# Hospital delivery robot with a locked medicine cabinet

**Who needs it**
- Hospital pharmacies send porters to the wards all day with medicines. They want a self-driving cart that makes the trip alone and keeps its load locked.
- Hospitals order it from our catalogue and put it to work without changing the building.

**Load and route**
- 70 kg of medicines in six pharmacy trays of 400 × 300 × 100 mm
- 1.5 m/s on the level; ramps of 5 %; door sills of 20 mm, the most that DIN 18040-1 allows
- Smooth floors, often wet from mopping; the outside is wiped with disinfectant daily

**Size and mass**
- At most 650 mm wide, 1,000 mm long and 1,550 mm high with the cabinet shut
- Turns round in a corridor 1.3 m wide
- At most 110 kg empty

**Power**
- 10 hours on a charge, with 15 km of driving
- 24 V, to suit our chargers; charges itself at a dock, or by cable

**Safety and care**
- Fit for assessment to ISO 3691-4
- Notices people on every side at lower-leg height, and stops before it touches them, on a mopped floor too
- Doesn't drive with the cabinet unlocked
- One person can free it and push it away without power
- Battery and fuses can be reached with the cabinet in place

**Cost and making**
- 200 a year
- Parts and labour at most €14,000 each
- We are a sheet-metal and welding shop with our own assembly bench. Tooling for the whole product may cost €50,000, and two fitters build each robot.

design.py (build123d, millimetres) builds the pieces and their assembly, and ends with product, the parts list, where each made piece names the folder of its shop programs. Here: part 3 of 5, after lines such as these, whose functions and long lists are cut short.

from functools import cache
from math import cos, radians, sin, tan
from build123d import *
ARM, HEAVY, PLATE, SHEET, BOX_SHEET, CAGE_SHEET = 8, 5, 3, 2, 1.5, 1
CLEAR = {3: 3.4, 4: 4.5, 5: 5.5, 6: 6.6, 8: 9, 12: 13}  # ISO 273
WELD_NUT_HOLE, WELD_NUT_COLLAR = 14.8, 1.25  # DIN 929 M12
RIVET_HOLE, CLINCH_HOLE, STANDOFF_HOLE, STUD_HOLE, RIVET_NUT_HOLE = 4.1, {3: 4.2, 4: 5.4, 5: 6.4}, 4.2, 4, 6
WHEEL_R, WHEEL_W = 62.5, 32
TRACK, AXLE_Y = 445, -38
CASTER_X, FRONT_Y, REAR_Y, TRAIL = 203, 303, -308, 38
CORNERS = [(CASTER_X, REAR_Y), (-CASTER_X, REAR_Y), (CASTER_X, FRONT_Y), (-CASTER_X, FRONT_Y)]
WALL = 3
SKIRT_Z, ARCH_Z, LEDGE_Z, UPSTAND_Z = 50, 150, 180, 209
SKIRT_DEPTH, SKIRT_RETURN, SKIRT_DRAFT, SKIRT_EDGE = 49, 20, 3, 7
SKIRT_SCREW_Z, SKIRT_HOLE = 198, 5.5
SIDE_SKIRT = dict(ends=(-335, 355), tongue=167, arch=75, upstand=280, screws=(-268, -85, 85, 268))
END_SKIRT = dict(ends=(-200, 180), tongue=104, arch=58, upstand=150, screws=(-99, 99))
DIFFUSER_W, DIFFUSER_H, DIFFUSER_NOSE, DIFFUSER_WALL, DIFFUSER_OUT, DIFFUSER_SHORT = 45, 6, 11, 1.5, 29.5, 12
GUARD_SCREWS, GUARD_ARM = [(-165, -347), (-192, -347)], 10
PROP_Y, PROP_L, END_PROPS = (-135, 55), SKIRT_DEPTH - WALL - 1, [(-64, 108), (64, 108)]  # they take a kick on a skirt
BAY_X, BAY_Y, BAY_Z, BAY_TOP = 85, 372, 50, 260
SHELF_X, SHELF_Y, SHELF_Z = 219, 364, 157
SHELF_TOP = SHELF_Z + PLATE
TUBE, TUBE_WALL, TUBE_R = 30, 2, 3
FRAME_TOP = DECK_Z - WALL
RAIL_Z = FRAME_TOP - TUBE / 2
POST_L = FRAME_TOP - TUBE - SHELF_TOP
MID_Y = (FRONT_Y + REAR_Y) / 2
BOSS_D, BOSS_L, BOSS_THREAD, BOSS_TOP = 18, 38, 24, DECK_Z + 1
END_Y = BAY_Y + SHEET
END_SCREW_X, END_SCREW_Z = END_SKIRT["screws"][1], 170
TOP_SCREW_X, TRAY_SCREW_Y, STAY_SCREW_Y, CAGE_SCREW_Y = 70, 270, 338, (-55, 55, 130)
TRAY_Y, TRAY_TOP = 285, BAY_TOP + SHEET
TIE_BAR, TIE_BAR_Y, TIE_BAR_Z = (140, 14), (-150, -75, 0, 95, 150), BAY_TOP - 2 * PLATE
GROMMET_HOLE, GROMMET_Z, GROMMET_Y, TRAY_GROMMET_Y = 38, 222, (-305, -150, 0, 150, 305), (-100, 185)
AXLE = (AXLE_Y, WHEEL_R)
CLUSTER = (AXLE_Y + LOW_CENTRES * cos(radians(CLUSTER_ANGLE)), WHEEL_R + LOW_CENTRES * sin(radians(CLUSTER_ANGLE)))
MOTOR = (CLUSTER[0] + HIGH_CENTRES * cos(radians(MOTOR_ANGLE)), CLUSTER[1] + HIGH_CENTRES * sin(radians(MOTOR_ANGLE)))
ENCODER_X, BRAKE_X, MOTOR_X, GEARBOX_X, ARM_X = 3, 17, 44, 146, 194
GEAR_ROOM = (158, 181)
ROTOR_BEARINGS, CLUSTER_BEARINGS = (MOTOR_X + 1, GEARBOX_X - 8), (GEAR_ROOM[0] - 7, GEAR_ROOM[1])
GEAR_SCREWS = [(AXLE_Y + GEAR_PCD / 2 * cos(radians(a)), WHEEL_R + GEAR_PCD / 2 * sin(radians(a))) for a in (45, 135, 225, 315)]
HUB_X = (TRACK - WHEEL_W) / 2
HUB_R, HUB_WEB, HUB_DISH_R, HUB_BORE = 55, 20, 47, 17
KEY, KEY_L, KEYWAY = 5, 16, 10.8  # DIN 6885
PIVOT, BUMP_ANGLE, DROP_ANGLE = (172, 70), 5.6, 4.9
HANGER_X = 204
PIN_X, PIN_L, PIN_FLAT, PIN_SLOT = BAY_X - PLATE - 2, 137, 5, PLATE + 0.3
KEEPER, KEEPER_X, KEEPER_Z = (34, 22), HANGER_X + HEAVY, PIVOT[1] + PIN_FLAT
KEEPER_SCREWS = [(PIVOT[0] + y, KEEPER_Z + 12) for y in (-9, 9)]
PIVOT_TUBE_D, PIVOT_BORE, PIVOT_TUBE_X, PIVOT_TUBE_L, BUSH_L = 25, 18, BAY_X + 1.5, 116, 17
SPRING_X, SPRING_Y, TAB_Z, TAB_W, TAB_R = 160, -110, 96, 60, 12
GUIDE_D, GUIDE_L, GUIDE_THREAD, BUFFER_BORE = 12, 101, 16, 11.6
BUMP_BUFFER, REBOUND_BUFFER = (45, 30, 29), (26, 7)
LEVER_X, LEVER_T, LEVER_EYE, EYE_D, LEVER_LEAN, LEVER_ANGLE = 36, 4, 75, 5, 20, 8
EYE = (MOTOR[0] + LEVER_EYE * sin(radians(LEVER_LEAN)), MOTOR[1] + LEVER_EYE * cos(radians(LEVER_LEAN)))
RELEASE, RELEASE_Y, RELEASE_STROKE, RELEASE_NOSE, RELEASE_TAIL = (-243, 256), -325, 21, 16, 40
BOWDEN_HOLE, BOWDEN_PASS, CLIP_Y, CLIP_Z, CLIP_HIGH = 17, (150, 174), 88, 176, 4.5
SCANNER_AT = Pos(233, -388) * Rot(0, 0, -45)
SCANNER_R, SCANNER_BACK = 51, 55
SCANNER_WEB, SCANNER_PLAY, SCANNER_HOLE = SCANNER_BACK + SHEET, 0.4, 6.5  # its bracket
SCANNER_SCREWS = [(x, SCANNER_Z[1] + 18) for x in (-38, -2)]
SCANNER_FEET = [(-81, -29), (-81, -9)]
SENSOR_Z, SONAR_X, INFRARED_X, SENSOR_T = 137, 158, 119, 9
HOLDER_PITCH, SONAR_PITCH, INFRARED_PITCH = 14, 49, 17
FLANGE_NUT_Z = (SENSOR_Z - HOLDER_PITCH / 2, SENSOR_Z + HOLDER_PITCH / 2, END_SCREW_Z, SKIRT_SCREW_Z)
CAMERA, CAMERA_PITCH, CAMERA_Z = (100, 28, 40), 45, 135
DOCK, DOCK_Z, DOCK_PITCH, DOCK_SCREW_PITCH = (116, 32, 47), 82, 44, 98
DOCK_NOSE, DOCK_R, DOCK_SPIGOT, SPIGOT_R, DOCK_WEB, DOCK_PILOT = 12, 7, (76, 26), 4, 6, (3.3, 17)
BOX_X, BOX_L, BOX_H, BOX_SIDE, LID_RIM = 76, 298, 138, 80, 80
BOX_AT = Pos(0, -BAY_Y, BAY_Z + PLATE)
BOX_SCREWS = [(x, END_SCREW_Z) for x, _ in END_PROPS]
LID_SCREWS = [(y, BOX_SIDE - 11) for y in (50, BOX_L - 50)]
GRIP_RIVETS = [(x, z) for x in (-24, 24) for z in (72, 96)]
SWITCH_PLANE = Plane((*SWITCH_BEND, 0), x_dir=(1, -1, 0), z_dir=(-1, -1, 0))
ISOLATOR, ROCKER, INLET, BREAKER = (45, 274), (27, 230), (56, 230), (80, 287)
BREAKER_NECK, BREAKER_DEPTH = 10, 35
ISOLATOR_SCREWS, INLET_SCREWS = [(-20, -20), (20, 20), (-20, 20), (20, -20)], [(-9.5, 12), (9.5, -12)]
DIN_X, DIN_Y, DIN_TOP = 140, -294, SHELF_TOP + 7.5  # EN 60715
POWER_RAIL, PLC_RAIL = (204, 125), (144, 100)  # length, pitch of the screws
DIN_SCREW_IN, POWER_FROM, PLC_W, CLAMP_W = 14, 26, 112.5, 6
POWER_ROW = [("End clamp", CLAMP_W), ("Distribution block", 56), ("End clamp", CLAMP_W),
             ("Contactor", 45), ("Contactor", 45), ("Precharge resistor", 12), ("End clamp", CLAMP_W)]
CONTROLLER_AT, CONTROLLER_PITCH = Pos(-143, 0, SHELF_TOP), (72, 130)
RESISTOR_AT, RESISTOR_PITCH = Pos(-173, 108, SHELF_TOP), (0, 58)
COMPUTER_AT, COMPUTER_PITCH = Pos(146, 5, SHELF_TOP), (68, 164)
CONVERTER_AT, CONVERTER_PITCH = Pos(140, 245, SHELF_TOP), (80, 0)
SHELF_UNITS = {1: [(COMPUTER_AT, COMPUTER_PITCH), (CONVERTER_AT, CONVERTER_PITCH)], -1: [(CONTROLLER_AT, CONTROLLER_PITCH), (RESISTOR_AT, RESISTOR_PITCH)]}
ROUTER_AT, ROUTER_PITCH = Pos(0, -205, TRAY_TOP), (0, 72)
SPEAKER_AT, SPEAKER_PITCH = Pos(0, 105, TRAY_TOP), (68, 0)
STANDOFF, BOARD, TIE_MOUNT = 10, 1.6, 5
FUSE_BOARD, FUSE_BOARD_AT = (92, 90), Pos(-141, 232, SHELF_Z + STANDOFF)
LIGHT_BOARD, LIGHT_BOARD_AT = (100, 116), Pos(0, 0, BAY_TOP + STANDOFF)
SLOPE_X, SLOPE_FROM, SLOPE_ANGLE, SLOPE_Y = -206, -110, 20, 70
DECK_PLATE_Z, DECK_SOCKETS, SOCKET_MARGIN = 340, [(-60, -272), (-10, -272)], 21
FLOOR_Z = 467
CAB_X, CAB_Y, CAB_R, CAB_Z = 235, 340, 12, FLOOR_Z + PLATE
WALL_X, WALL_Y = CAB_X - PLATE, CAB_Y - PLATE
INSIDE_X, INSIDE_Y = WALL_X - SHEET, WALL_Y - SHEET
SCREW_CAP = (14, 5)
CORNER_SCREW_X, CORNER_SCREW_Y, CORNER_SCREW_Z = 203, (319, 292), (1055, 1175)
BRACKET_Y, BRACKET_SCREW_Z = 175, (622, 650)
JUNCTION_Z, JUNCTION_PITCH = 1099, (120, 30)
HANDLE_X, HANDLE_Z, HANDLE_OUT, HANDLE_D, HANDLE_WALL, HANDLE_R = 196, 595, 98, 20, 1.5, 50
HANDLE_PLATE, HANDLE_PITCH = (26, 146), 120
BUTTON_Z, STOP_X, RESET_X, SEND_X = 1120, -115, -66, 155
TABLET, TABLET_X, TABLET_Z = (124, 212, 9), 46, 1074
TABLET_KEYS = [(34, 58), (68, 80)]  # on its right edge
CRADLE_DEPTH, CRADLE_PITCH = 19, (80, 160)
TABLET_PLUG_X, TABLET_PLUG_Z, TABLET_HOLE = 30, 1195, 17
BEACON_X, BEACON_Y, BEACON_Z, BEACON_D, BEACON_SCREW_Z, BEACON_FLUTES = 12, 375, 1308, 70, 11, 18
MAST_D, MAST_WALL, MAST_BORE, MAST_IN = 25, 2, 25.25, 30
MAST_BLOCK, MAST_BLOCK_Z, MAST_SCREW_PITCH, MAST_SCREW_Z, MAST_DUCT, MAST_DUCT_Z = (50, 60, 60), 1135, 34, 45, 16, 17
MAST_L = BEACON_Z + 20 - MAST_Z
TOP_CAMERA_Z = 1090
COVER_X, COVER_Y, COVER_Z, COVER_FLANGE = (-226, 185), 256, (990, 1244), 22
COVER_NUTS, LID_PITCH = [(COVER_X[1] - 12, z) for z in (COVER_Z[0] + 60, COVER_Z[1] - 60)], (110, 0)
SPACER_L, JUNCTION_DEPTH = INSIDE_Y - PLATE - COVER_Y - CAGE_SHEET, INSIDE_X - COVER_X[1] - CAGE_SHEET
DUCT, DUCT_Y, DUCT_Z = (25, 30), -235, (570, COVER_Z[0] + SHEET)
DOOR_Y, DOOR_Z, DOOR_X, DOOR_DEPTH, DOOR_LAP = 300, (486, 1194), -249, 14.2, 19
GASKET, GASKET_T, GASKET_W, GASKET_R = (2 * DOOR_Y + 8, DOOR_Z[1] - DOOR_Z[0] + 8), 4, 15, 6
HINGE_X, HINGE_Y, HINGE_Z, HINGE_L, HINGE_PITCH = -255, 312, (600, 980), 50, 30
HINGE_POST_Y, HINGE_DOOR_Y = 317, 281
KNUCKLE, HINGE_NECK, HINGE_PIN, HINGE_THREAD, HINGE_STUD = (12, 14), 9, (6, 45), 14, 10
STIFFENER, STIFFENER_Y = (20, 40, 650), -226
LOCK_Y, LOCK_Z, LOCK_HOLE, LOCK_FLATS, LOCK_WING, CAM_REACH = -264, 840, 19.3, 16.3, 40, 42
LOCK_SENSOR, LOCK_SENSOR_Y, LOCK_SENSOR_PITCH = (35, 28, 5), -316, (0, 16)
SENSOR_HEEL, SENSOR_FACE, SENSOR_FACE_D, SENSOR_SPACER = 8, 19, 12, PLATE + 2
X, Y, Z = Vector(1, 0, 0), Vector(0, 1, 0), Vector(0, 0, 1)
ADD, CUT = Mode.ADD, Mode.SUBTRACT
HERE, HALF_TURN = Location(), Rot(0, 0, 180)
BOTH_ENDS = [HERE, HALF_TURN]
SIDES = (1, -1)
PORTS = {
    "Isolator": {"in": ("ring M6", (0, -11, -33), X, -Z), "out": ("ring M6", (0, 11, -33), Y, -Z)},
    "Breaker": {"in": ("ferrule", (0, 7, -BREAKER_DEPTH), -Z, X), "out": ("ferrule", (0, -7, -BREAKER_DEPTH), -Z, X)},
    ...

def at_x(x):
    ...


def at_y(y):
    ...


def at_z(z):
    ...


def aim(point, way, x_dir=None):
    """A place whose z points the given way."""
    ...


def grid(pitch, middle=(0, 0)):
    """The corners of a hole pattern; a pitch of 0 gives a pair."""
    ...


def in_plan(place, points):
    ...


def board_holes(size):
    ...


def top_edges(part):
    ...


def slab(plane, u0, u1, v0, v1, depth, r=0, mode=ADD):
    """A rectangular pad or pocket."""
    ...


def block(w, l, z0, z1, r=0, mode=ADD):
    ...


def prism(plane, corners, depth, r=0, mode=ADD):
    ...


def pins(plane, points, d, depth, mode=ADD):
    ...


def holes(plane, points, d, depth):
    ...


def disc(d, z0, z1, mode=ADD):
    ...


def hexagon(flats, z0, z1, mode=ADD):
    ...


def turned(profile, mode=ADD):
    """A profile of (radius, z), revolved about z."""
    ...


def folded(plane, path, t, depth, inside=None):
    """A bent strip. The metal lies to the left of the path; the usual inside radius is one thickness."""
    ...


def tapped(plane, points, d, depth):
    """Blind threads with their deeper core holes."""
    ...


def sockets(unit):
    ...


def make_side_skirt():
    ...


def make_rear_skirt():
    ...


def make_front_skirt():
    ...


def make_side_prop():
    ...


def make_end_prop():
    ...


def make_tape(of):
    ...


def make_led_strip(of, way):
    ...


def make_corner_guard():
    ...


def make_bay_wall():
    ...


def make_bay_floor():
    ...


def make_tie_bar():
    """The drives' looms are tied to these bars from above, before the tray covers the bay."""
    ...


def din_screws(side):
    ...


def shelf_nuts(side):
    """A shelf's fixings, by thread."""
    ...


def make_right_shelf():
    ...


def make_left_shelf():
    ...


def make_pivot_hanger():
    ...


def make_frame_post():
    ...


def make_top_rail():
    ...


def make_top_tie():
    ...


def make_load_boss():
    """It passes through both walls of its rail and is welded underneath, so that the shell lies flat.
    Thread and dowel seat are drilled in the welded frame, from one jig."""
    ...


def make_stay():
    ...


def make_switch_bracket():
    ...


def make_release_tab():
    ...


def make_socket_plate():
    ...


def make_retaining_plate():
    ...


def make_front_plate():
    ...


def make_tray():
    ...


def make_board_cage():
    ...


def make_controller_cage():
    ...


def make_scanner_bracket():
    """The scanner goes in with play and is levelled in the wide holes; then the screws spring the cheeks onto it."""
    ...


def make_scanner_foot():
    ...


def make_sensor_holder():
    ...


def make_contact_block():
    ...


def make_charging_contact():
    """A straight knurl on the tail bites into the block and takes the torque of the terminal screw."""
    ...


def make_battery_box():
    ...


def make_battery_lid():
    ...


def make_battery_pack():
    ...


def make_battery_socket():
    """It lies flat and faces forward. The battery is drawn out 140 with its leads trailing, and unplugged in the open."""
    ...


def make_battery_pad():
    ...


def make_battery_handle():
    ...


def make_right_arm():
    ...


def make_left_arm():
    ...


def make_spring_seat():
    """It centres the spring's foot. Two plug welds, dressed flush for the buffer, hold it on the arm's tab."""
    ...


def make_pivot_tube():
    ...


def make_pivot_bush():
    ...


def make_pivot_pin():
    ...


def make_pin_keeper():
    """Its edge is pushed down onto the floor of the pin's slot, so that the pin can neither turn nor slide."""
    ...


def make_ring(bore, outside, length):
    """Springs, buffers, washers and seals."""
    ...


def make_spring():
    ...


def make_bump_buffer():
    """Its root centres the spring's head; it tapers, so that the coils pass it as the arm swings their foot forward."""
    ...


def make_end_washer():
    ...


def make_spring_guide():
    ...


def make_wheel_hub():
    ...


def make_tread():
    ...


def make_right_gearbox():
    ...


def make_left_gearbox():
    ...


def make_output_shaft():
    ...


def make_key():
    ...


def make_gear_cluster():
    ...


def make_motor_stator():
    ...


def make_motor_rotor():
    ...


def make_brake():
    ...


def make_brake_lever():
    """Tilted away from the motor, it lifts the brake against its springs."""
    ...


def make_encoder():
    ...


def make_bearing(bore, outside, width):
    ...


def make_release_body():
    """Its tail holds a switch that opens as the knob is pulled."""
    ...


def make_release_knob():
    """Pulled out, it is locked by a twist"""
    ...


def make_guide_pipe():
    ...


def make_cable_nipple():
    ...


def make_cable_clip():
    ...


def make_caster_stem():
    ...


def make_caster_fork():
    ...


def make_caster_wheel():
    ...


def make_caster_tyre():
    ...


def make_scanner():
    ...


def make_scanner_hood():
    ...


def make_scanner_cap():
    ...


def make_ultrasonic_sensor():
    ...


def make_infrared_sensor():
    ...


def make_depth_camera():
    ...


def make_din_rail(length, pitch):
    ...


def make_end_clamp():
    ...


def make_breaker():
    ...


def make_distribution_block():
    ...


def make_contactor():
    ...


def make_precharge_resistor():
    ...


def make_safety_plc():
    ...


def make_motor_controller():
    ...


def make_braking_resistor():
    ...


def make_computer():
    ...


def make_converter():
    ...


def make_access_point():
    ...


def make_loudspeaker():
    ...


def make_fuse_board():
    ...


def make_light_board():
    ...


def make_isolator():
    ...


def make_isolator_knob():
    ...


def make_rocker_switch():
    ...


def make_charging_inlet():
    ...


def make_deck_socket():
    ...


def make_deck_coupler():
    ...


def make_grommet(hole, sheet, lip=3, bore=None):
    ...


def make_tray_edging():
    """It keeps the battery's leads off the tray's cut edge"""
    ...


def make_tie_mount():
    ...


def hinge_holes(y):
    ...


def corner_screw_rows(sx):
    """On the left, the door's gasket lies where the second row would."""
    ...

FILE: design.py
def make_door():
    (low, high), rim, notch = DOOR_Z, DOOR_X + DOOR_DEPTH, 2.25 * SHEET
    with BuildPart() as door:
        folded(at_z(low + notch), [(rim, DOOR_Y), (DOOR_X, DOOR_Y), (DOOR_X, -DOOR_Y), (rim, -DOOR_Y)], SHEET, high - low - 2 * notch)
        folded(at_y(notch - DOOR_Y), [(rim, high), (DOOR_X, high), (DOOR_X, low), (rim, low)], SHEET, 2 * (DOOR_Y - notch))
        holes(at_x(DOOR_X), hinge_holes(HINGE_DOOR_Y), CLEAR[5], SHEET)
        holes(at_x(DOOR_X), [(LOCK_Y, LOCK_Z)], LOCK_HOLE, SHEET)
        for side, edge in zip(SIDES, (high, low)):
            slab(at_x(DOOR_X), LOCK_Y + side * LOCK_FLATS / 2, LOCK_Y + side * LOCK_HOLE, LOCK_Z - 10, LOCK_Z + 10, SHEET)  # the lock's flats
            # The rims close up at the corners, so that they meet the gasket all round.
            slab(at_y(side * DOOR_Y), DOOR_X + 3 * SHEET, rim, low, high, -side * SHEET)
            slab(at_z(edge), DOOR_X + 3 * SHEET, rim, SHEET + 0.5 - DOOR_Y, DOOR_Y - SHEET - 0.5, -side * SHEET)
    return door.part


def make_door_stiffener():
    """It carries the lock's hold out to the door's free corners."""
    w, l, length = STIFFENER
    with BuildPart() as tube:
        block(w, l, -length / 2, length / 2, TUBE_R)
        block(w - 2 * SHEET, l - 2 * SHEET, -length / 2, length / 2, TUBE_R - SHEET, CUT)
    return tube.part


def make_door_gasket():
    """Soft closed-cell EPDM sponge, 15 kPa at a quarter's squeeze (ASTM D1056 2A0): the lock turns with 0.7 N m."""
    w, h = GASKET
    with BuildPart() as gasket:
        block(w, h, 0, GASKET_T, GASKET_R)
        block(w - 2 * GASKET_W, h - 2 * GASKET_W, 0, GASKET_T, GASKET_R, CUT)
    return gasket.part


def make_hinge_base():
    """It is screwed on from inside the cabinet, and its pin lies in a blind bore: nothing can be undone from outside."""
    (d, long), half, y, foot = KNUCKLE, HINGE_L / 2, HINGE_POST_Y - HINGE_Y, -CAB_X - HINGE_X
    with BuildPart() as leaf:
        slab(at_x(0), y - 10, y + 10, -half, half, foot)
        slab(at_x(0), y - 10, HINGE_NECK, long - half, half - long, d / 2 + 0.5, mode=CUT)
        for z in (-half, half - long):
            disc(d, z, z + long)
        disc(HINGE_PIN[0] - 0.03, half - HINGE_PIN[1] - 1, half, CUT)
        holes(at_x(foot), grid((0, HINGE_PITCH), (y, 0)), 5, -HINGE_THREAD)
    return leaf.part


def make_hinge_leaf():
    (d, long), y, foot = KNUCKLE, HINGE_DOOR_Y - HINGE_Y, DOOR_X - HINGE_X
    half = HINGE_L / 2 - long - 0.1
    with BuildPart() as leaf:
        slab(at_x(0), -HINGE_NECK, y - 10, -HINGE_L / 2, HINGE_L / 2, foot, 2)
        slab(at_x(0), -HINGE_NECK, 0, -half, half, foot)
        disc(d, -half, half)
        disc(HINGE_PIN[0] + 0.1, -half, half, CUT)
        pins(at_x(foot), grid((0, HINGE_PITCH), (y, 0)), 5, HINGE_STUD)
    return leaf.part


def make_lock_barrel():
    with BuildPart() as barrel:
        turned([(6.05, -18), (9.5, -18), (9.5, 0), (14, 0), (13, 3), (6.05, 3)])
        for side in SIDES:
            slab(at_z(0), side * 8, side * 10, -10, 10, -18, mode=CUT)
    return barrel.part


def make_lock_knob():
    seat = DOOR_X + INSIDE_X
    with BuildPart() as knob:
        disc(20, 3.1, 6)
        block(6, LOCK_WING, 6, 16, 2.5)
        block(1.5, 8, 10, 16, mode=CUT)  # keyhole
        disc(12, seat, 3.1)
        disc(15, seat, -18.1)
        block(8, 8, seat - PLATE + 0.1, seat)
        disc(4, seat - PLATE, seat + 7, CUT)
    return knob.part


def make_lock_cam():
    with BuildPart() as cam:
        slab(at_z(0), -10, CAM_REACH, -10, 10, PLATE, 8)
        for side in SIDES:
            prism(at_x(18), [(side * 3, 0), (side * 11, 0), (side * 11, 2.5)], CAM_REACH, mode=CUT)  # ramps that draw the door onto its gasket
        block(8.2, 8.2, 0, PLATE, mode=CUT)
    return cam.part


def make_lock_sensor():
    """Its face looks at the jamb from two spacers. The locked cam ends short of them and covers that face, 2 from it."""
    w, h, t = LOCK_SENSOR
    with BuildPart() as sensor:
        slab(at_z(0), -SENSOR_HEEL, w - SENSOR_HEEL, -h / 2, h / 2, t, 2)
        holes(at_z(0), [(SENSOR_FACE, 0)], SENSOR_FACE_D + 1, 0.5)
        pins(at_z(0), [(SENSOR_FACE, 0)], SENSOR_FACE_D, 0.5)
        holes(at_z(0), grid(LOCK_SENSOR_PITCH), CLEAR[4], t)
    return sensor.part


def make_tablet_holder():
    w, h, t = TABLET
    seat = CRADLE_DEPTH - t + 2
    with BuildPart() as holder:
        block(w + 4.6, h + 4.6, seat - 2.5, CRADLE_DEPTH, 10)
        block(w + 0.6, h + 0.6, seat, CRADLE_DEPTH, 8, CUT)
        block(CRADLE_PITCH[0] - 20, CRADLE_PITCH[1] - 20, 0, seat, 10, CUT)
        pins(at_z(0), grid(CRADLE_PITCH), 14, seat)
        holes(at_z(0), grid(CRADLE_PITCH), 3.3, seat)
        slab(at_z(seat), TABLET_PLUG_X - TABLET_X - 7, TABLET_PLUG_X - TABLET_X + 7, 0, h, t, mode=CUT)
        slab(at_z(seat + 2), 0, w, TABLET_KEYS[0][0] - 3, TABLET_KEYS[-1][1] + 3, t, mode=CUT)
    return holder.part


def make_tablet():
    w, h, t = TABLET
    with BuildPart() as tablet:
        block(w, h, 0, t, 8)
        fillet(top_edges(tablet), 1.5)
        slab(at_z(t), -54, 54, -83, 89, -0.8, mode=CUT)
        holes(at_z(t), [(14, 98)], 4, -0.5)
        for key in TABLET_KEYS:
            slab(at_x(w / 2), *key, t / 2 - 1.3, t / 2 + 1.3, 0.8, 1)
        slab(at_y(h / 2), TABLET_PLUG_X - TABLET_X - 3.45, TABLET_PLUG_X - TABLET_X + 3.45, t / 2 - 0.9, t / 2 + 0.9, -6, mode=CUT)  # micro USB
    return tablet.part


def make_tablet_screen():
    with BuildPart() as screen:
        slab(at_z(TABLET[2] - 0.8), -54, 54, -83, 89, 0.6)
    return screen.part


def make_tablet_plug():
    with BuildPart() as plug:
        block(11, 7, 0, TABLET_PLUG_Z - TABLET_Z - TABLET[1] / 2 + 6, 2)
        block(6.9, 1.84, -5.5, 0)
    return plug.part


def make_stop_switch():
    with BuildPart() as switch:
        turned([(0, -42), (11, -42), (11, 0), (30, 0), (30, 1.5), (15, 1.5), (14, 18), (0, 18)])
        slab(at_z(0), -1.5, 1.5, 0, 12.6, 0.2 - SHEET)
    return switch.part


def make_stop_mushroom():
    with BuildPart() as head:
        disc(38, 23, 36)
        fillet(top_edges(head), 6)
        disc(20, 18, 23)
    return head.part


def make_button_body():
    with BuildPart() as body:
        turned([(0, -36), (11, -36), (11, 0), (15, 0), (15, 7), (13.5, 10), (12, 10), (12, 6), (0, 6)])
    return body.part


def make_button_cap():
    with BuildPart() as cap:
        disc(23.6, 6, 13)
        fillet(top_edges(cap), 2)
    return cap.part


def make_junction_box():
    with BuildPart() as box:
        block(140, 56, 0, JUNCTION_DEPTH, 4)
        fillet(top_edges(box), 2)
        holes(at_z(0), grid(JUNCTION_PITCH), 5, 8)
        holes(at_z(JUNCTION_DEPTH), grid(LID_PITCH), 4, -9)
        sockets("Junction box")
    return box.part


def make_duct(size, ends):
    w, l = size
    with BuildPart() as duct:
        block(w, l, *ends, 2)
        block(w - 3, l - 3, *ends, 1, CUT)
    return duct.part


def make_mast_block():
    w, l, h = MAST_BLOCK
    axis = BEACON_Y - WALL_Y
    with BuildPart() as body:
        slab(at_z(0), -w / 2, w / 2, 0, l, h)
        holes(at_z(h), [(0, axis)], MAST_BORE, -MAST_IN)
        holes(at_z(h), [(0, axis)], MAST_DUCT + 2, 6 - h)
        holes(at_y(0), [(0, MAST_DUCT_Z)], MAST_DUCT, axis)
        tapped(at_y(0), grid((MAST_SCREW_PITCH, 0), (0, MAST_SCREW_Z)), 5, 12)
        holes(at_y(l), [(0, MAST_SCREW_Z)], 5, axis - l)
    return body.part


def make_mast():
    return make_ring(MAST_D - 2 * MAST_WALL, MAST_D, MAST_L)


def bayonet(z, way):
    """The collar that holds an end of the beacon's lens."""
    r = BEACON_D / 2 - 4
    turned([(r - 4, z), (r - 2, z), (r - 2, z + 2 * way), (r, z + 2 * way), (r, z + 4 * way), (r - 4, z + 4 * way)])


def make_beacon_base():
    r = BEACON_D / 2
    with BuildPart() as base:
        turned([(MAST_BORE / 2, 0), (r - 4, 0), (r - 1, 3), (r - 1, 19), (r + 0.5, 20), (r + 0.5, 29), (r - 0.5, 30), (0, 30), (0, 20), (MAST_BORE / 2, 20)])
        bayonet(30, 1)
        holes(at_y(0), [(0, BEACON_SCREW_Z)], 5, r)
    return base.part


def make_beacon_lens():
    with BuildPart() as lens:
        disc(BEACON_D - 1, 0, 48)
        disc(BEACON_D - 12, 0, 48, CUT)
        disc(BEACON_D - 7, 2, 46, CUT)
        with BuildSketch(at_z(3)):
            with PolarLocations(BEACON_D / 2 + 4.6, BEACON_FLUTES):
                Circle(6)
        extrude(amount=42, mode=CUT)
    return lens.part


def make_beacon_cap():
    with BuildPart() as cap:
        disc(BEACON_D, 0, 23)
        fillet(top_edges(cap), 3)
        turned([(BEACON_D / 2 - 0.8, 11), (BEACON_D, 11), (BEACON_D, 12), (BEACON_D / 2 - 0.8, 12)], CUT)  # the lid's seam
        bayonet(0, -1)
    return cap.part


# ---------------------------------------------------------------- Standard parts

def make_button_screw(d, length):
    head, high, key = {3: (5.7, 1.65, 2), 4: (7.6, 2.2, 2.5), 5: (9.5, 2.75, 3), 6: (10.5, 3.3, 4)}[d]  # ISO 7380
    with BuildPart() as screw:
        with BuildSketch(Plane.XZ):
            with BuildLine():
                Polyline((0.62 * key, high), (0, high), (0, -length), (d / 2, -length), (d / 2, 0), (head / 2, 0), (head / 2, 0.15 * high))
                RadiusArc((0.62 * key, high), (head / 2, 0.15 * high), 0.6 * head)
            make_face()
        revolve(axis=Axis.Z)
        hexagon(key, 0.35 * high, high, CUT)
    return screw.part


def make_cap_screw(length):
    with BuildPart() as screw:  # ISO 4762 M8
        disc(8, -length, 0)
        disc(13, 0, 8)
        hexagon(6, 3.6, 8, CUT)
    return screw.part


def make_set_screw(length):
    with BuildPart() as screw:  # ISO 4026 M5
        disc(5, -length, 0)
        hexagon(2.5, -3, 0, CUT)
    return screw.part


def make_tapping_screw(length):
    with BuildPart() as screw:
        turned([(0, -length), (0.4, -length), (2.1, 3.4 - length), (2.1, 0), (4, 0), (4, 2), (2.6, 3.5), (0, 3.5)])
        block(4, 1, 1.6, 3.5, mode=CUT)
        block(1, 4, 1.6, 3.5, mode=CUT)
    return screw.part


def make_nut(d, flats, high, collar=0):
    with BuildPart() as nut:
        hexagon(flats, 0, high)
        if collar:
            disc(0.9 * flats, high, high + collar)
        disc(d, 0, high + collar, CUT)
    return nut.part


def make_weld_nut():
    with BuildPart() as nut:  # DIN 929 M12
        hexagon(19, 0, 10 - WELD_NUT_COLLAR)
        disc(WELD_NUT_HOLE - 0.15, -WELD_NUT_COLLAR, 0)
        disc(12, -WELD_NUT_COLLAR, 10, CUT)
    return nut.part


def make_screw_cap():
    """Its peg is pressed into the socket of an M5 button head."""
    r, high = SCREW_CAP[0] / 2, SCREW_CAP[1]
    with BuildPart() as cap:
        with BuildSketch(Plane.XZ):
            with BuildLine():
                Polyline((0, high), (0, 2.9), (3, 2.9), (5.2, 1.2), (5.2, 0), (r, 0), (r, 1))
                TangentArc((0, high), (r, 1), tangent=(1, 0))
            make_face()
        revolve(axis=Axis.Z)
        disc(3.04, 1.4, 2.9)
    return cap.part


def make_clinch_nut(d):
    shank, body, high = CLINCH_HOLE[d] / 2, {3: 6.3, 4: 7.9, 5: 8.7}[d] / 2, min(d / 2, 2)
    with BuildPart() as nut:
        turned([(d / 2, -0.9), (shank, -0.9), (shank, 0), (body, 0), (body, high), (d / 2, high)])
    return nut.part


def make_pin(d, length):
    """Studs and dowels."""
    with BuildPart() as pin:
        disc(d, 0, length)
    return pin.part


def make_rivet(grip):
    with BuildPart() as rivet:
        turned([(0, 2.4), (2.2, 1.7), (3.5, 0), (2, 0), (2, -grip), (3.5, -grip), (2.2, -grip - 1.7), (0, -grip - 2.4)])
    return rivet.part


# ---------------------------------------------------------------- Places

PLACES = {}


def copies(name, piece, places):
    PLACES[name] = list(places)
    return [place * piece for place in PLACES[name]]


def upright(points, z):
    return [Pos(x, y, z) for x, y in points]


def facing_y(points, y, way):
    """Places at (x, z) on a wall across the robot, with their own y up."""
    return [aim((x, y, z), way * Y, -way * X) for x, z in points]


def facing_x(points, x, way):
    """Places at (y, z) on a wall along the robot, with their own y up."""
    return [aim((x, y, z), way * X, way * Y) for y, z in points]


def outward(centre, *xs, way=1):
    """Places on an axis across the robot: on the right, then on the left."""
    return [aim((side * x, *centre), way * side * X, Z) for side in SIDES for x in xs]


def within(outer, inner):
    return [a * b for a in outer for b in inner]


def beneath(points, z):
    return within(upright(points, z), [FLIP])


def on_power_rail(name):
    return [Pos(-DIN_X, DIN_Y + POWER_FROM + sum(w for _, w in POWER_ROW[:k]) + width / 2, DIN_TOP) for k, (unit, width) in enumerate(POWER_ROW) if unit == name]


def on_ledge(of):
    return Pos(sum(of["ends"]) / 2, LEDGE_Z, 0) * Rot(SKIRT_DRAFT, 0, 0) * aim((0, 0, DIFFUSER_OUT), X, -Z)


def skirt_fixings(lift):
    return [place for skirts, of in ((SIDE_SKIRTS_AT, SIDE_SKIRT), (END_SKIRTS_AT, END_SKIRT))
            for place in within(skirts, upright([(u, SKIRT_SCREW_Z) for u in of["screws"]], WALL + lift))]


FLIP = Rot(180, 0, 0)
SIDE_SKIRTS_AT = within(BOTH_ENDS, facing_x([(0, 0)], SHELF_X, 1))
END_SKIRTS_AT = within(BOTH_ENDS, facing_y([(0, 0)], -END_Y, -1))
SCANNERS_AT = within(BOTH_ENDS, [SCANNER_AT])
SONARS_AT = within(BOTH_ENDS, facing_y([(side * SONAR_X, SENSOR_Z) for side in SIDES], -BAY_Y - PLATE, -1))
INFRAREDS_AT = within(BOTH_ENDS, facing_y([(side * INFRARED_X, SENSOR_Z) for side in SIDES], -BAY_Y - PLATE, -1))
CAMERAS_AT = facing_y([(0, CAMERA_Z)], END_Y, 1) + facing_y([(0, TOP_CAMERA_Z)], WALL_Y, 1)
DOCK_AT = facing_y([(0, DOCK_Z)], END_Y, 1)
SPRINGS = [(side * SPRING_X, SPRING_Y) for side in SIDES]
GUIDE_Z = SHELF_Z - GUIDE_L
BRAKES_AT = [place * Rot(0, 0, -side * LEVER_LEAN) for place, side in zip(outward(MOTOR, 0), SIDES)]
NIPPLE_AT, PIPE_AT = (aim((side * (LEVER_X + LEVER_T / 2), *EYE), side * X, Y) for side in SIDES)
RELEASE_AT = facing_y([RELEASE], RELEASE_Y, -1)
CASTER_WHEELS_AT = [aim((x, y - TRAIL, WHEEL_R), X) for x, y in CORNERS]
ISOLATOR_AT, ROCKER_AT, INLET_AT, BREAKER_AT = ([SWITCH_PLANE.location * Pos(*p)] for p in (ISOLATOR, ROCKER, INLET, BREAKER))
BOARD_FIXINGS = within([FUSE_BOARD_AT], upright(board_holes(FUSE_BOARD), 0)) + within([LIGHT_BOARD_AT], upright(board_holes(LIGHT_BOARD), 0))
STOP_AT, RESET_AT, SEND_AT = (facing_y([(x, BUTTON_Z)], -WALL_Y, -1) for x in (STOP_X, RESET_X, SEND_X))
CRADLE_AT = facing_y([(TABLET_X, TABLET_Z)], -WALL_Y, -1)
TABLET_AT = within(CRADLE_AT, [Pos(0, 0, CRADLE_DEPTH - TABLET[2] + 2)])
TABLET_PLUG_Y = -WALL_Y - CRADLE_DEPTH - 2 + TABLET[2] / 2
HANDLE_SCREWS = grid((2 * HANDLE_X, HANDLE_PITCH), (0, HANDLE_Z))
HINGES_AT = [Pos(HINGE_X, HINGE_Y, z) for z in HINGE_Z]
LOCK_AT = facing_x([(LOCK_Y, LOCK_Z)], DOOR_X, -1)
LOCK_SENSOR_AT = facing_x([(LOCK_SENSOR_Y, LOCK_Z)], SENSOR_SPACER - INSIDE_X, 1)
SHELVES = ["Right shelf-1", "Left shelf-1"]

def clinched():
    """Self-clinching nuts: the sheet that they are pressed into, their thread, their places."""
    for n, side in enumerate(SIDES, 1):
        yield f"Bay wall-{n}", 4, beneath([(side * TOP_SCREW_X, y) for y in (*CAGE_SCREW_Y, TRAY_SCREW_Y, -TRAY_SCREW_Y, STAY_SCREW_Y, -STAY_SCREW_Y)], BAY_TOP - PLATE)
        for end in SIDES:
            yield f"Bay wall-{n}", 4, facing_y([(side * END_SCREW_X, z) for z in FLANGE_NUT_Z], end * (BAY_Y - PLATE), -end)
        yield SHELVES[n - 1], 4, facing_x([(y, SKIRT_SCREW_Z) for y in SIDE_SKIRT["screws"]], side * (SHELF_X - PLATE), -side)
        for d, points in shelf_nuts(side).items():
            yield SHELVES[n - 1], d, beneath(points, SHELF_Z)
        yield "Battery box-1", 4, within([BOX_AT], facing_x(LID_SCREWS, side * (BOX_X - BOX_SHEET), -side))
        yield f"Shelf bracket-{n}", 5, facing_x([(side * BRACKET_Y, z) for z in BRACKET_SCREW_Z], INSIDE_X - PLATE, -1)
    for n, (sx, sy) in enumerate(((1, -1), (-1, -1), (1, 1), (-1, 1)), 1):
        yield f"Corner bracket-{n}", 5, facing_y([(sx * CORNER_SCREW_X, z) for z in CORNER_SCREW_Z], sy * (INSIDE_Y - PLATE), -sy)
        yield f"Corner bracket-{n}", 5, facing_x([(sy * y, z) for y in corner_screw_rows(sx) for z in CORNER_SCREW_Z], sx * (INSIDE_X - PLATE), -sx)
    yield "Battery box-1", 4, facing_y(BOX_SCREWS + END_PROPS, BOX_SHEET - BAY_Y, 1)
    yield "Front plate-1", 4, facing_y(END_PROPS, BAY_Y, -1)
    yield "Switch bracket-1", 4, within(ISOLATOR_AT, beneath(ISOLATOR_SCREWS, -PLATE))
    yield "Tray-1", 3, beneath(in_plan(ROUTER_AT, grid(ROUTER_PITCH)) + in_plan(SPEAKER_AT, grid(SPEAKER_PITCH)), BAY_TOP)
    for cover, end in zip(("Camera cover-1", "Control cover-1"), SIDES):
        yield cover, 4, facing_y(COVER_NUTS, end * (COVER_Y + CAGE_SHEET), end)


CLINCHED = {d: [(sheet, place) for sheet, size, places in clinched() if size == d for place in places] for d in CLINCH_HOLE}

# Cable tie mounts: what they stick to, where, the way they face, the way the bundle runs, its diameter
TIES = {
    "supply left": ("Tray-1", (-50, 245, TRAY_TOP), Z, X, 9),
    "supply right": ("Tray-1", (50, 245, TRAY_TOP), Z, X, 8),
    "supply front": ("Bay wall-1", (BAY_X, 100, 244), X, -Y, 7),
    "supply rear": ("Bay wall-1", (BAY_X, -50, 244), X, -Y, 7),
    "supply over": ("Tray-1", (42, -132, TRAY_TOP), Z, -X, 5),
    "supply deck": ("Tray-1", (-60, -168, TRAY_TOP), Z, -Y, 4),
    "supply lights": ("Tray-1", (-42, 165, TRAY_TOP), Z, -Y, 4),
    **{f"feed {k}": ("Bay wall-2", (-BAY_X, y, 244), -X, Y, 10) for k, y in enumerate((-85, 95), 1)},
    "deck": ("Tray-1", (-20, -260, TRAY_TOP), Z, -X, 5),
    "deck camera": ("Tray-1", (74, -190, TRAY_TOP), Z, -Y, 4),
    "serial": ("Tray-1", (73, 180, TRAY_TOP), Z, -X, 5),
    "battery loop": ("Bay wall-1", (BAY_X - PLATE, -185, 207), -X, Y, 5),
    "battery lid": ("Bay wall-1", (BAY_X - PLATE, -85, 210), -X, Y, 5),
    "battery": ("Bay wall-1", (BAY_X, 75, 220), X, Y, 5),
    "camera": ("Bay wall-1", (BAY_X - PLATE, 255, 190), -X, -Y, 4),
    "dock": ("Bay wall-2", (PLATE - BAY_X, 335, 150), X, Z, 6),
    **{f"switch {k}": ("Top rail-2", (-CASTER_X, y, FRAME_TOP - TUBE), -Z, Y, 8) for k, y in enumerate((-220, -90, 40, 170), 1)},
    "switch post": ("Frame post-2", (TUBE / 2 - CASTER_X, REAR_Y, 258), X, Y, 8),
    **{f"scanner {k}": ("Top tie-2", (x, FRONT_Y, FRAME_TOP - TUBE), -Z, X, 8) for k, x in enumerate((-100, 10, 120))},
    **{f"scanner {k}": ("Top rail-1", (CASTER_X, y, FRAME_TOP - TUBE), -Z, -Y, d) for k, y, d in ((3, 220, 8), (4, 100, 8), (5, -20, 8), (6, -200, 4))},
    "scanner 7": ("Top tie-1", (162, REAR_Y, FRAME_TOP - TUBE), -Z, Y, 8),
    "rear loom": ("Tray-1", (0, -215, BAY_TOP), -Z, -Y, 9),
    "front loom": ("Tray-1", (0, 260, BAY_TOP), -Z, Y, 9),
    **{f"{end} {hand}": (f"{hand.title()} shelf-1", (sx * 125, sy * 338, SHELF_TOP), Z, sy * Y, 7)
       for end, sy in (("rear", -1), ("front", 1)) for hand, sx in (("right", 1), ("left", -1))},
    "trunk floor": ("Cabinet floor-1", (45, -255, FLOOR_Z), -Z, X, 11),
    **{f"duct {k}": ("Side wall-1", (INSIDE_X, DUCT_Y, z), -X, Z, 12) for k, z in enumerate((DUCT_Z[0] - 14, DUCT_Z[1] + 14), 1)},
    "trunk wall": ("Side wall-1", (INSIDE_X, -125, 1026), -X, Y, 11),
    **{f"top camera {k}": ("Side wall-1", (INSIDE_X, y, 1020), -X, Y, 4) for k, y in enumerate((0, 125, 250))},
    "top camera 3": ("Front wall-1", (120, INSIDE_Y, 1030), -Y, -X, 4),
    "lock": ("Rear wall-1", (-165, -INSIDE_Y, 1090), Y, Z, 4),
    "buttons 1": ("Rear wall-1", (-30, -INSIDE_Y, 1175), Y, X, 5),
    "buttons 2": ("Rear wall-1", (120, -INSIDE_Y, 1175), Y, X, 5),
    "buttons 3": ("Side wall-1", (INSIDE_X, -160, 1175), -X, Y, 6),
    "tablet": ("Side wall-1", (INSIDE_X, -160, 1215), -X, Y, 4),
    "beacon 1": ("Front wall-1", (110, INSIDE_Y, 1160), -Y, X, 4),
    "beacon 2": ("Side wall-1", (INSIDE_X, 190, 1130), -X, -Y, 4),
}
# Ties under the tie bars: the bar, how far to the right, the way the bundle runs, its diameter
BAR_TIES = {"coils": (1, -30, -X, 8), "brakes": (2, 40, -Y, 5), "speed": (2, 10, -Y, 6), "motors": (3, -30, -X, 10), "encoders": (4, -20, Y, 6), "USB": (5, 10, -X, 4)}


if __name__ == "__main__":
    assembly = Compound(children=[
        *copies("Bay wall", make_bay_wall(), BOTH_ENDS),  # Bay wall
        *copies("Bay floor", make_bay_floor(), BOTH_ENDS),  # Bay floor
        *copies("Tie bar", make_tie_bar(), upright([(0, y) for y in TIE_BAR_Y], TIE_BAR_Z)),  # Tie bar
        make_right_shelf(),  # Right shelf-1
        make_left_shelf(),  # Left shelf-1
        *copies("Weld nut", make_weld_nut(), upright(CORNERS, SHELF_TOP)),  # Weld nut
        *copies("Pivot hanger", make_pivot_hanger(), [Pos(side * (HANGER_X + HEAVY / 2), 0) for side in SIDES]),  # Pivot hanger
        *copies("Side prop", make_side_prop(), within([Pos(0, y) for y in PROP_Y], BOTH_ENDS)),  # Side prop
        *copies("Clinch nut M3", make_clinch_nut(3), [place for _, place in CLINCHED[3]]),  # Clinch nut M3
        *copies("Clinch nut M4", make_clinch_nut(4), [place for _, place in CLINCHED[4]]),  # Clinch nut M4
        *copies("Clinch nut M5", make_clinch_nut(5), [place for _, place in CLINCHED[5]]),  # Clinch nut M5
        *copies("Frame post", make_frame_post(), upright(CORNERS, SHELF_TOP + POST_L / 2)),  # Frame post
        *copies("Top rail", make_top_rail(), facing_y([(side * CASTER_X, RAIL_Z) for side in SIDES], MID_Y, 1)),  # Top rail
        *copies("Top tie", make_top_tie(), [aim((0, REAR_Y, RAIL_Z), X, -Y), aim((0, FRONT_Y, RAIL_Z), X, Y)]),  # Top tie
        *copies("Load boss", make_load_boss(), upright(CORNERS, BOSS_TOP)),  # Load boss
        make_switch_bracket(),  # Switch bracket-1
        make_release_tab(),  # Release tab-1
        make_socket_plate(),  # Socket plate-1
        *copies("Stay", make_stay(), [end * Pos(side * TOP_SCREW_X, -abs(y) - TUBE / 2, BAY_TOP) for end, y in zip(BOTH_ENDS, (REAR_Y, FRONT_Y)) for side in SIDES]),  # Stay
        *copies("Rivet nut", make_ring(4, RIVET_NUT_HOLE + 0.06, 10), within(PLACES["Stay"], facing_y([(0, RAIL_Z - BAY_TOP)], 0, 1))),  # Rivet nut
        *copies("Tie screw", make_button_screw(4, 12), within(PLACES["Rivet nut"], beneath([(0, 0)], -SHEET))),  # Tie screw
        *copies("Stay screw", make_button_screw(4, 8), upright(grid((2 * TOP_SCREW_X, 2 * STAY_SCREW_Y)), TRAY_TOP)),  # Stay screw
        *copies("Wall grommet", make_grommet(GROMMET_HOLE, PLATE), [place for y in GROMMET_Y for place in outward((y, GROMMET_Z), BAY_X - PLATE)]),  # Wall grommet

        make_right_arm(),  # Right arm-1
        make_left_arm(),  # Left arm-1
        *copies("Spring seat", make_spring_seat(), upright(SPRINGS, TAB_Z)),  # Spring seat
        *copies("Pivot tube", make_pivot_tube(), outward(PIVOT, PIVOT_TUBE_X)),  # Pivot tube
        *copies("Pivot bush", make_pivot_bush(), within(PLACES["Pivot tube"], [FLIP, Pos(0, 0, PIVOT_TUBE_L)])),  # Pivot bush
        *copies("Pivot pin", make_pivot_pin(), outward(PIVOT, PIN_X)),  # Pivot pin
        *copies("Pin keeper", make_pin_keeper(), [Pos(side * (KEEPER_X + PLATE / 2), 0) for side in SIDES]),  # Pin keeper
        *copies("Keeper screw", make_button_screw(5, 8), [place for side in SIDES for place in facing_x(KEEPER_SCREWS, side * (KEEPER_X + PLATE), side)]),  # Keeper screw
        *copies("Spring", make_spring(), upright(SPRINGS, TAB_Z)),  # Spring
        *copies("Spring guide", make_spring_guide(), upright(SPRINGS, GUIDE_Z)),  # Spring guide
        *copies("Bump buffer", make_bump_buffer(), upright(SPRINGS, SHELF_Z)),  # Bump buffer
        *copies("Rebound buffer", make_ring(BUFFER_BORE, *REBOUND_BUFFER), upright(SPRINGS, GUIDE_Z)),  # Rebound buffer
        *copies("End washer", make_end_washer(), outward(AXLE, HUB_X + HUB_WEB) + within(upright(SPRINGS, GUIDE_Z), [FLIP])),  # End washer
        *copies("End screw", make_button_screw(6, 16), within(PLACES["End washer"], [Pos(0, 0, PLATE)]) + upright(SPRINGS, SHELF_TOP)),  # End screw
        make_right_gearbox(),  # Right gearbox-1
        make_left_gearbox(),  # Left gearbox-1
        *copies("Output shaft", make_output_shaft(), outward(AXLE, 0)),  # Output shaft
        *copies("Outer bearing", make_bearing(20, 42, 12), outward(AXLE, GEAR_ROOM[1])),  # Outer bearing
        *copies("Inner bearing", make_bearing(15, 32, 9), outward(AXLE, GEAR_ROOM[0] - 9)),  # Inner bearing
        *copies("Lip seal", make_ring(20, 30, 7), outward(AXLE, ARM_X + 2)),  # Lip seal
        *copies("Gear cluster", make_gear_cluster(), outward(CLUSTER, 0)),  # Gear cluster
        *copies("Cluster bearing", make_bearing(8, 22, 7), outward(CLUSTER, *CLUSTER_BEARINGS)),  # Cluster bearing
        *copies("Motor stator", make_motor_stator(), outward(MOTOR, 0)),  # Motor stator
        *copies("Motor rotor", make_motor_rotor(), outward(MOTOR, 0)),  # Motor rotor
        *copies("Rotor bearing", make_bearing(8, 22, 7), outward(MOTOR, *ROTOR_BEARINGS)),  # Rotor bearing
        *copies("Brake", make_brake(), BRAKES_AT),  # Brake
        *copies("Brake lever", make_brake_lever(), BRAKES_AT),  # Brake lever
        *copies("Brake disc", make_ring(7.98, 50, 4), outward(MOTOR, MOTOR_X - 4.2)),  # Brake disc
        *copies("Encoder", make_encoder(), outward(MOTOR, 0)),  # Encoder
        *copies("Encoder disc", make_ring(7.98, 32, 1), outward(MOTOR, ENCODER_X + 6)),  # Encoder disc
        *copies("Gearbox screw", make_button_screw(6, 16), [place for side in SIDES for place in facing_x(GEAR_SCREWS, side * (ARM_X + ARM), side)]),  # Gearbox screw
        *copies("Key", make_key(), [Pos(side * (HUB_X + 1.5 + KEY_L / 2), AXLE_Y, WHEEL_R + HUB_BORE / 2 - 3) for side in SIDES]),  # Key
        *copies("Wheel hub", make_wheel_hub(), outward(AXLE, HUB_X)),  # Wheel hub
        *copies("Tread", make_tread(), outward(AXLE, HUB_X)),  # Tread
        *copies("Caster stem", make_caster_stem(), upright(CORNERS, 0)),  # Caster stem
        *copies("Caster fork", make_caster_fork(), upright(CORNERS, 0)),  # Caster fork
        *copies("Caster wheel", make_caster_wheel(), CASTER_WHEELS_AT),  # Caster wheel
        *copies("Caster tyre", make_caster_tyre(), CASTER_WHEELS_AT),  # Caster tyre
        *copies("Release body", make_release_body(), RELEASE_AT),  # Release body
        *copies("Release knob", make_release_knob(), RELEASE_AT),  # Release knob
        *copies("Release nut", make_nut(12, 18, 6), within(RELEASE_AT, [FLIP])),  # Release nut
        *copies("Guide pipe", make_guide_pipe(), [PIPE_AT]),  # Guide pipe
        *copies("Pipe nut", make_nut(EYE_D, 8, 2.7), within([PIPE_AT], beneath([(0, 0)], -LEVER_T))),  # Pipe nut
        *copies("Cable nipple", make_cable_nipple(), [NIPPLE_AT]),  # Cable nipple
        *copies("Cable grommet", make_grommet(BOWDEN_HOLE, PLATE, 1.5), facing_x([BOWDEN_PASS], PLATE - BAY_X, -1)),  # Cable grommet
        *copies("Cable clip", make_cable_clip(), facing_x(grid((2 * CLIP_Y, 0), (0, CLIP_Z)), PLATE - SHELF_X, 1)),  # Cable clip

        Pos(-DIN_X, DIN_Y, SHELF_TOP) * make_din_rail(*POWER_RAIL),  # Long DIN rail-1
        Pos(DIN_X, DIN_Y, SHELF_TOP) * make_din_rail(*PLC_RAIL),  # Short DIN rail-1
        *copies("Rail screw", make_button_screw(4, 8), upright(din_screws(1) + din_screws(-1), SHELF_TOP + 1)),  # Rail screw
        *copies("Distribution block", make_distribution_block(), on_power_rail("Distribution block")),  # Distribution block
        *copies("Contactor", make_contactor(), [at * turn for at, turn in zip(on_power_rail("Contactor"), BOTH_ENDS)]),  # Contactor
        *copies("Precharge resistor", make_precharge_resistor(), on_power_rail("Precharge resistor")),  # Precharge resistor
        *copies("Safety PLC", make_safety_plc(), [Pos(DIN_X, DIN_Y + PLC_RAIL[0] / 2, DIN_TOP)]),  # Safety PLC
        *copies("End clamp", make_end_clamp(), on_power_rail("End clamp") + within(PLACES["Safety PLC"], upright(grid((0, PLC_W + CLAMP_W)), 0))),  # End clamp
        *copies("Motor controller", make_motor_controller(), [CONTROLLER_AT]),  # Motor controller
        *copies("Braking resistor", make_braking_resistor(), [RESISTOR_AT]),  # Braking resistor
        *copies("Computer", make_computer(), [COMPUTER_AT]),  # Computer
        *copies("Converter", make_converter(), [CONVERTER_AT]),  # Converter
        *copies("Unit screw", make_button_screw(4, 10), [unit * place for side in SIDES for unit, pitch in SHELF_UNITS[side] for place in upright(grid(pitch), 4)]),  # Unit screw
        make_tray(),  # Tray-1
        *copies("Tray screw", make_button_screw(4, 8), upright(grid((2 * TOP_SCREW_X, 2 * TRAY_SCREW_Y)), TRAY_TOP)),  # Tray screw
        *copies("Tray grommet", make_grommet(GROMMET_HOLE, SHEET), upright([(0, y) for y in TRAY_GROMMET_Y], BAY_TOP)),  # Tray grommet
        Pos(0, -TRAY_Y, BAY_TOP) * make_tray_edging(),  # Tray edging-1
        *copies("Standoff", make_ring(3, STANDOFF_HOLE, STANDOFF), within(BOARD_FIXINGS, [Pos(0, 0, -STANDOFF)])),  # Standoff
        FUSE_BOARD_AT * make_fuse_board(),  # Fuse board-1
        LIGHT_BOARD_AT * make_light_board(),  # Light board-1
        *copies("Board screw", make_button_screw(3, 6), within(BOARD_FIXINGS, [Pos(0, 0, BOARD)])),  # Board screw
        *copies("Access point", make_access_point(), [ROUTER_AT]),  # Access point
        *copies("Loudspeaker", make_loudspeaker(), [SPEAKER_AT]),  # Loudspeaker
        *copies("Ear screw", make_button_screw(3, 6), within([ROUTER_AT], upright(grid(ROUTER_PITCH), 2)) + within([SPEAKER_AT], upright(grid(SPEAKER_PITCH), 2))),  # Ear screw
        make_board_cage(),  # Board cage-1
        make_controller_cage(),  # Controller cage-1
        *copies("Cage screw", make_button_screw(4, 10), [Pos(side * TOP_SCREW_X, y, TRAY_TOP + CAGE_SHEET * (2 if side < 0 and y < SLOPE_Y else 1)) for side in SIDES for y in CAGE_SCREW_Y]),  # Cage screw
        *copies("Isolator", make_isolator(), ISOLATOR_AT),  # Isolator
        *copies("Isolator knob", make_isolator_knob(), ISOLATOR_AT),  # Isolator knob
        *copies("Stud nut", make_nut(6, 10, 5.2), within(ISOLATOR_AT, [Pos(at) * FLIP for _, at, _, _ in PORTS["Isolator"].values()])),  # Stud nut
        *copies("Isolator screw", make_button_screw(4, 10), within(ISOLATOR_AT, upright(ISOLATOR_SCREWS, 4))),  # Isolator screw
        *copies("Breaker", make_breaker(), BREAKER_AT),  # Breaker
        *copies("Breaker nut", make_nut(BREAKER_NECK, 13, 3), BREAKER_AT),  # Breaker nut
        *copies("Rocker switch", make_rocker_switch(), ROCKER_AT),  # Rocker switch
        *copies("Charging inlet", make_charging_inlet(), INLET_AT),  # Charging inlet
        *copies("Inlet screw", make_button_screw(3, 6), within(INLET_AT, upright(INLET_SCREWS, 2))),  # Inlet screw
        *copies("Deck socket", make_deck_socket(), upright(DECK_SOCKETS[:1], DECK_PLATE_Z + PLATE)),  # Deck socket
        *copies("Deck coupler", make_deck_coupler(), upright(DECK_SOCKETS[1:], DECK_PLATE_Z + PLATE)),  # Deck coupler
        *copies("Socket nut", make_nut(22, 27, 5), within(upright(DECK_SOCKETS, DECK_PLATE_Z), [FLIP])),  # Socket nut
        *copies("Tie mount", make_tie_mount(), [aim(point, face, run) for _, point, face, run, _ in TIES.values()]),  # Tie mount

        BOX_AT * make_battery_box(),  # Battery box-1
        BOX_AT * make_battery_lid(),  # Battery lid-1
        *copies("Battery pack", make_battery_pack(), [BOX_AT]),  # Battery pack
        *copies("Battery socket", make_battery_socket(), [BOX_AT]),  # Battery socket
        BOX_AT * make_battery_handle(),  # Battery handle-1
        *copies("Handle rivet", make_rivet(3), within([BOX_AT], facing_y(GRIP_RIVETS, -1.5, -1))),  # Handle rivet
        make_battery_pad(),  # Battery pad-1
        *copies("Lid screw", make_button_screw(4, 6), [BOX_AT * place for side in SIDES for place in facing_x(LID_SCREWS, side * (BOX_X + BOX_SHEET), side)]),  # Lid screw
        make_retaining_plate(),  # Retaining plate-1
        *copies("Box screw", make_button_screw(4, 6), facing_y(BOX_SCREWS, -END_Y, -1)),  # Box screw
        *copies("End prop", make_end_prop(), within(BOTH_ENDS, facing_y(END_PROPS, -END_Y, -1))),  # End prop
        HALF_TURN * make_front_plate(),  # Front plate-1
        *copies("Plate screw", make_button_screw(4, 8), within(BOTH_ENDS, facing_y(grid((2 * END_SCREW_X, 0), (0, END_SCREW_Z)), -END_Y, -1))),  # Plate screw
        *copies("Contact block", make_contact_block(), DOCK_AT),  # Contact block
        *copies("Block screw", make_tapping_screw(16), facing_y(grid((DOCK_SCREW_PITCH, 0), (0, DOCK_Z)), BAY_Y, -1)),  # Block screw
        *copies("Charging contact", make_charging_contact(), facing_y(grid((DOCK_PITCH, 0), (0, DOCK_Z)), END_Y + DOCK_WEB, -1)),  # Charging contact
        *copies("Contact washer", make_ring(6.4, 18, 1.6), facing_y(grid((DOCK_PITCH, 0), (0, DOCK_Z)), END_Y - DOCK_WEB, -1)),  # Contact washer
        *copies("Contact screw", make_button_screw(6, 12), within(PLACES["Contact washer"], [Pos(0, 0, 1.6)])),  # Contact screw
        *copies("Depth camera", make_depth_camera(), CAMERAS_AT),  # Depth camera
        *copies("Camera screw", make_button_screw(3, 8), within(CAMERAS_AT, within(upright(grid((CAMERA_PITCH, 0)), -SHEET), [FLIP]))),  # Camera screw
        *copies("Scanner bracket", make_scanner_bracket(), SCANNERS_AT),  # Scanner bracket
        *copies("Scanner foot", make_scanner_foot(), SCANNERS_AT),  # Scanner foot
        *copies("Foot screw", make_button_screw(5, 12), within(SCANNERS_AT, upright(SCANNER_FEET, SHELF_TOP + HEAVY))),  # Foot screw
        *copies("Scanner", make_scanner(), SCANNERS_AT),  # Scanner
        *copies("Scanner hood", make_scanner_hood(), SCANNERS_AT),  # Scanner hood
        *copies("Scanner cap", make_scanner_cap(), SCANNERS_AT),  # Scanner cap
        *copies("Scanner screw", make_button_screw(5, 10), within(SCANNERS_AT, [place for side in SIDES for place in facing_y(SCANNER_SCREWS, side * (SCANNER_R + SCANNER_PLAY + SHEET), side)])),  # Scanner screw
        *copies("Sensor holder", make_sensor_holder(), within(BOTH_ENDS, within(facing_y([(0, SENSOR_Z)], -BAY_Y, -1), BOTH_ENDS))),  # Sensor holder
        *copies("Holder screw", make_button_screw(4, 10), within(PLACES["Sensor holder"], upright(grid((0, HOLDER_PITCH), (END_SCREW_X, 0)), PLATE))),  # Holder screw
        *copies("Ultrasonic sensor", make_ultrasonic_sensor(), SONARS_AT),  # Ultrasonic sensor
        *copies("Infrared sensor", make_infrared_sensor(), INFRAREDS_AT),  # Infrared sensor
        *copies("Sensor screw", make_button_screw(3, 12), within(SONARS_AT, upright(grid((SONAR_PITCH, 0)), SENSOR_T)) + within(INFRAREDS_AT, upright(grid((0, INFRARED_PITCH)), SENSOR_T))),  # Sensor screw

        *copies("Corner guard", make_corner_guard(), BOTH_ENDS),  # Corner guard
        *copies("Guard washer", make_ring(5.3, 15, 1.2), within(BOTH_ENDS, upright(GUARD_SCREWS, SHELF_TOP + GUARD_ARM))),  # Guard washer
        *copies("Guard screw", make_button_screw(5, 16), within(PLACES["Guard washer"], [Pos(0, 0, 1.2)])),  # Guard screw
        *copies("Side skirt", make_side_skirt(), SIDE_SKIRTS_AT),  # Side skirt
        *copies("Rear skirt", make_rear_skirt(), END_SKIRTS_AT[:1]),  # Rear skirt
        *copies("Front skirt", make_front_skirt(), END_SKIRTS_AT[1:]),  # Front skirt
        *copies("Skirt washer", make_ring(4.3, 12, 1.5), skirt_fixings(0)),  # Skirt washer
        *copies("Skirt screw", make_button_screw(4, 12), skirt_fixings(1.25)),  # Skirt screw
        *copies("Side LED strip", make_led_strip(SIDE_SKIRT, 1), within(SIDE_SKIRTS_AT, [on_ledge(SIDE_SKIRT)])),  # Side LED strip
        *copies("End LED strip", make_led_strip(END_SKIRT, -1), within(END_SKIRTS_AT, [on_ledge(END_SKIRT)])),  # End LED strip
        *copies("Side tape", make_tape(SIDE_SKIRT), PLACES["Side LED strip"]),  # Side tape
        *copies("End tape", make_tape(END_SKIRT), PLACES["End LED strip"]),  # End tape
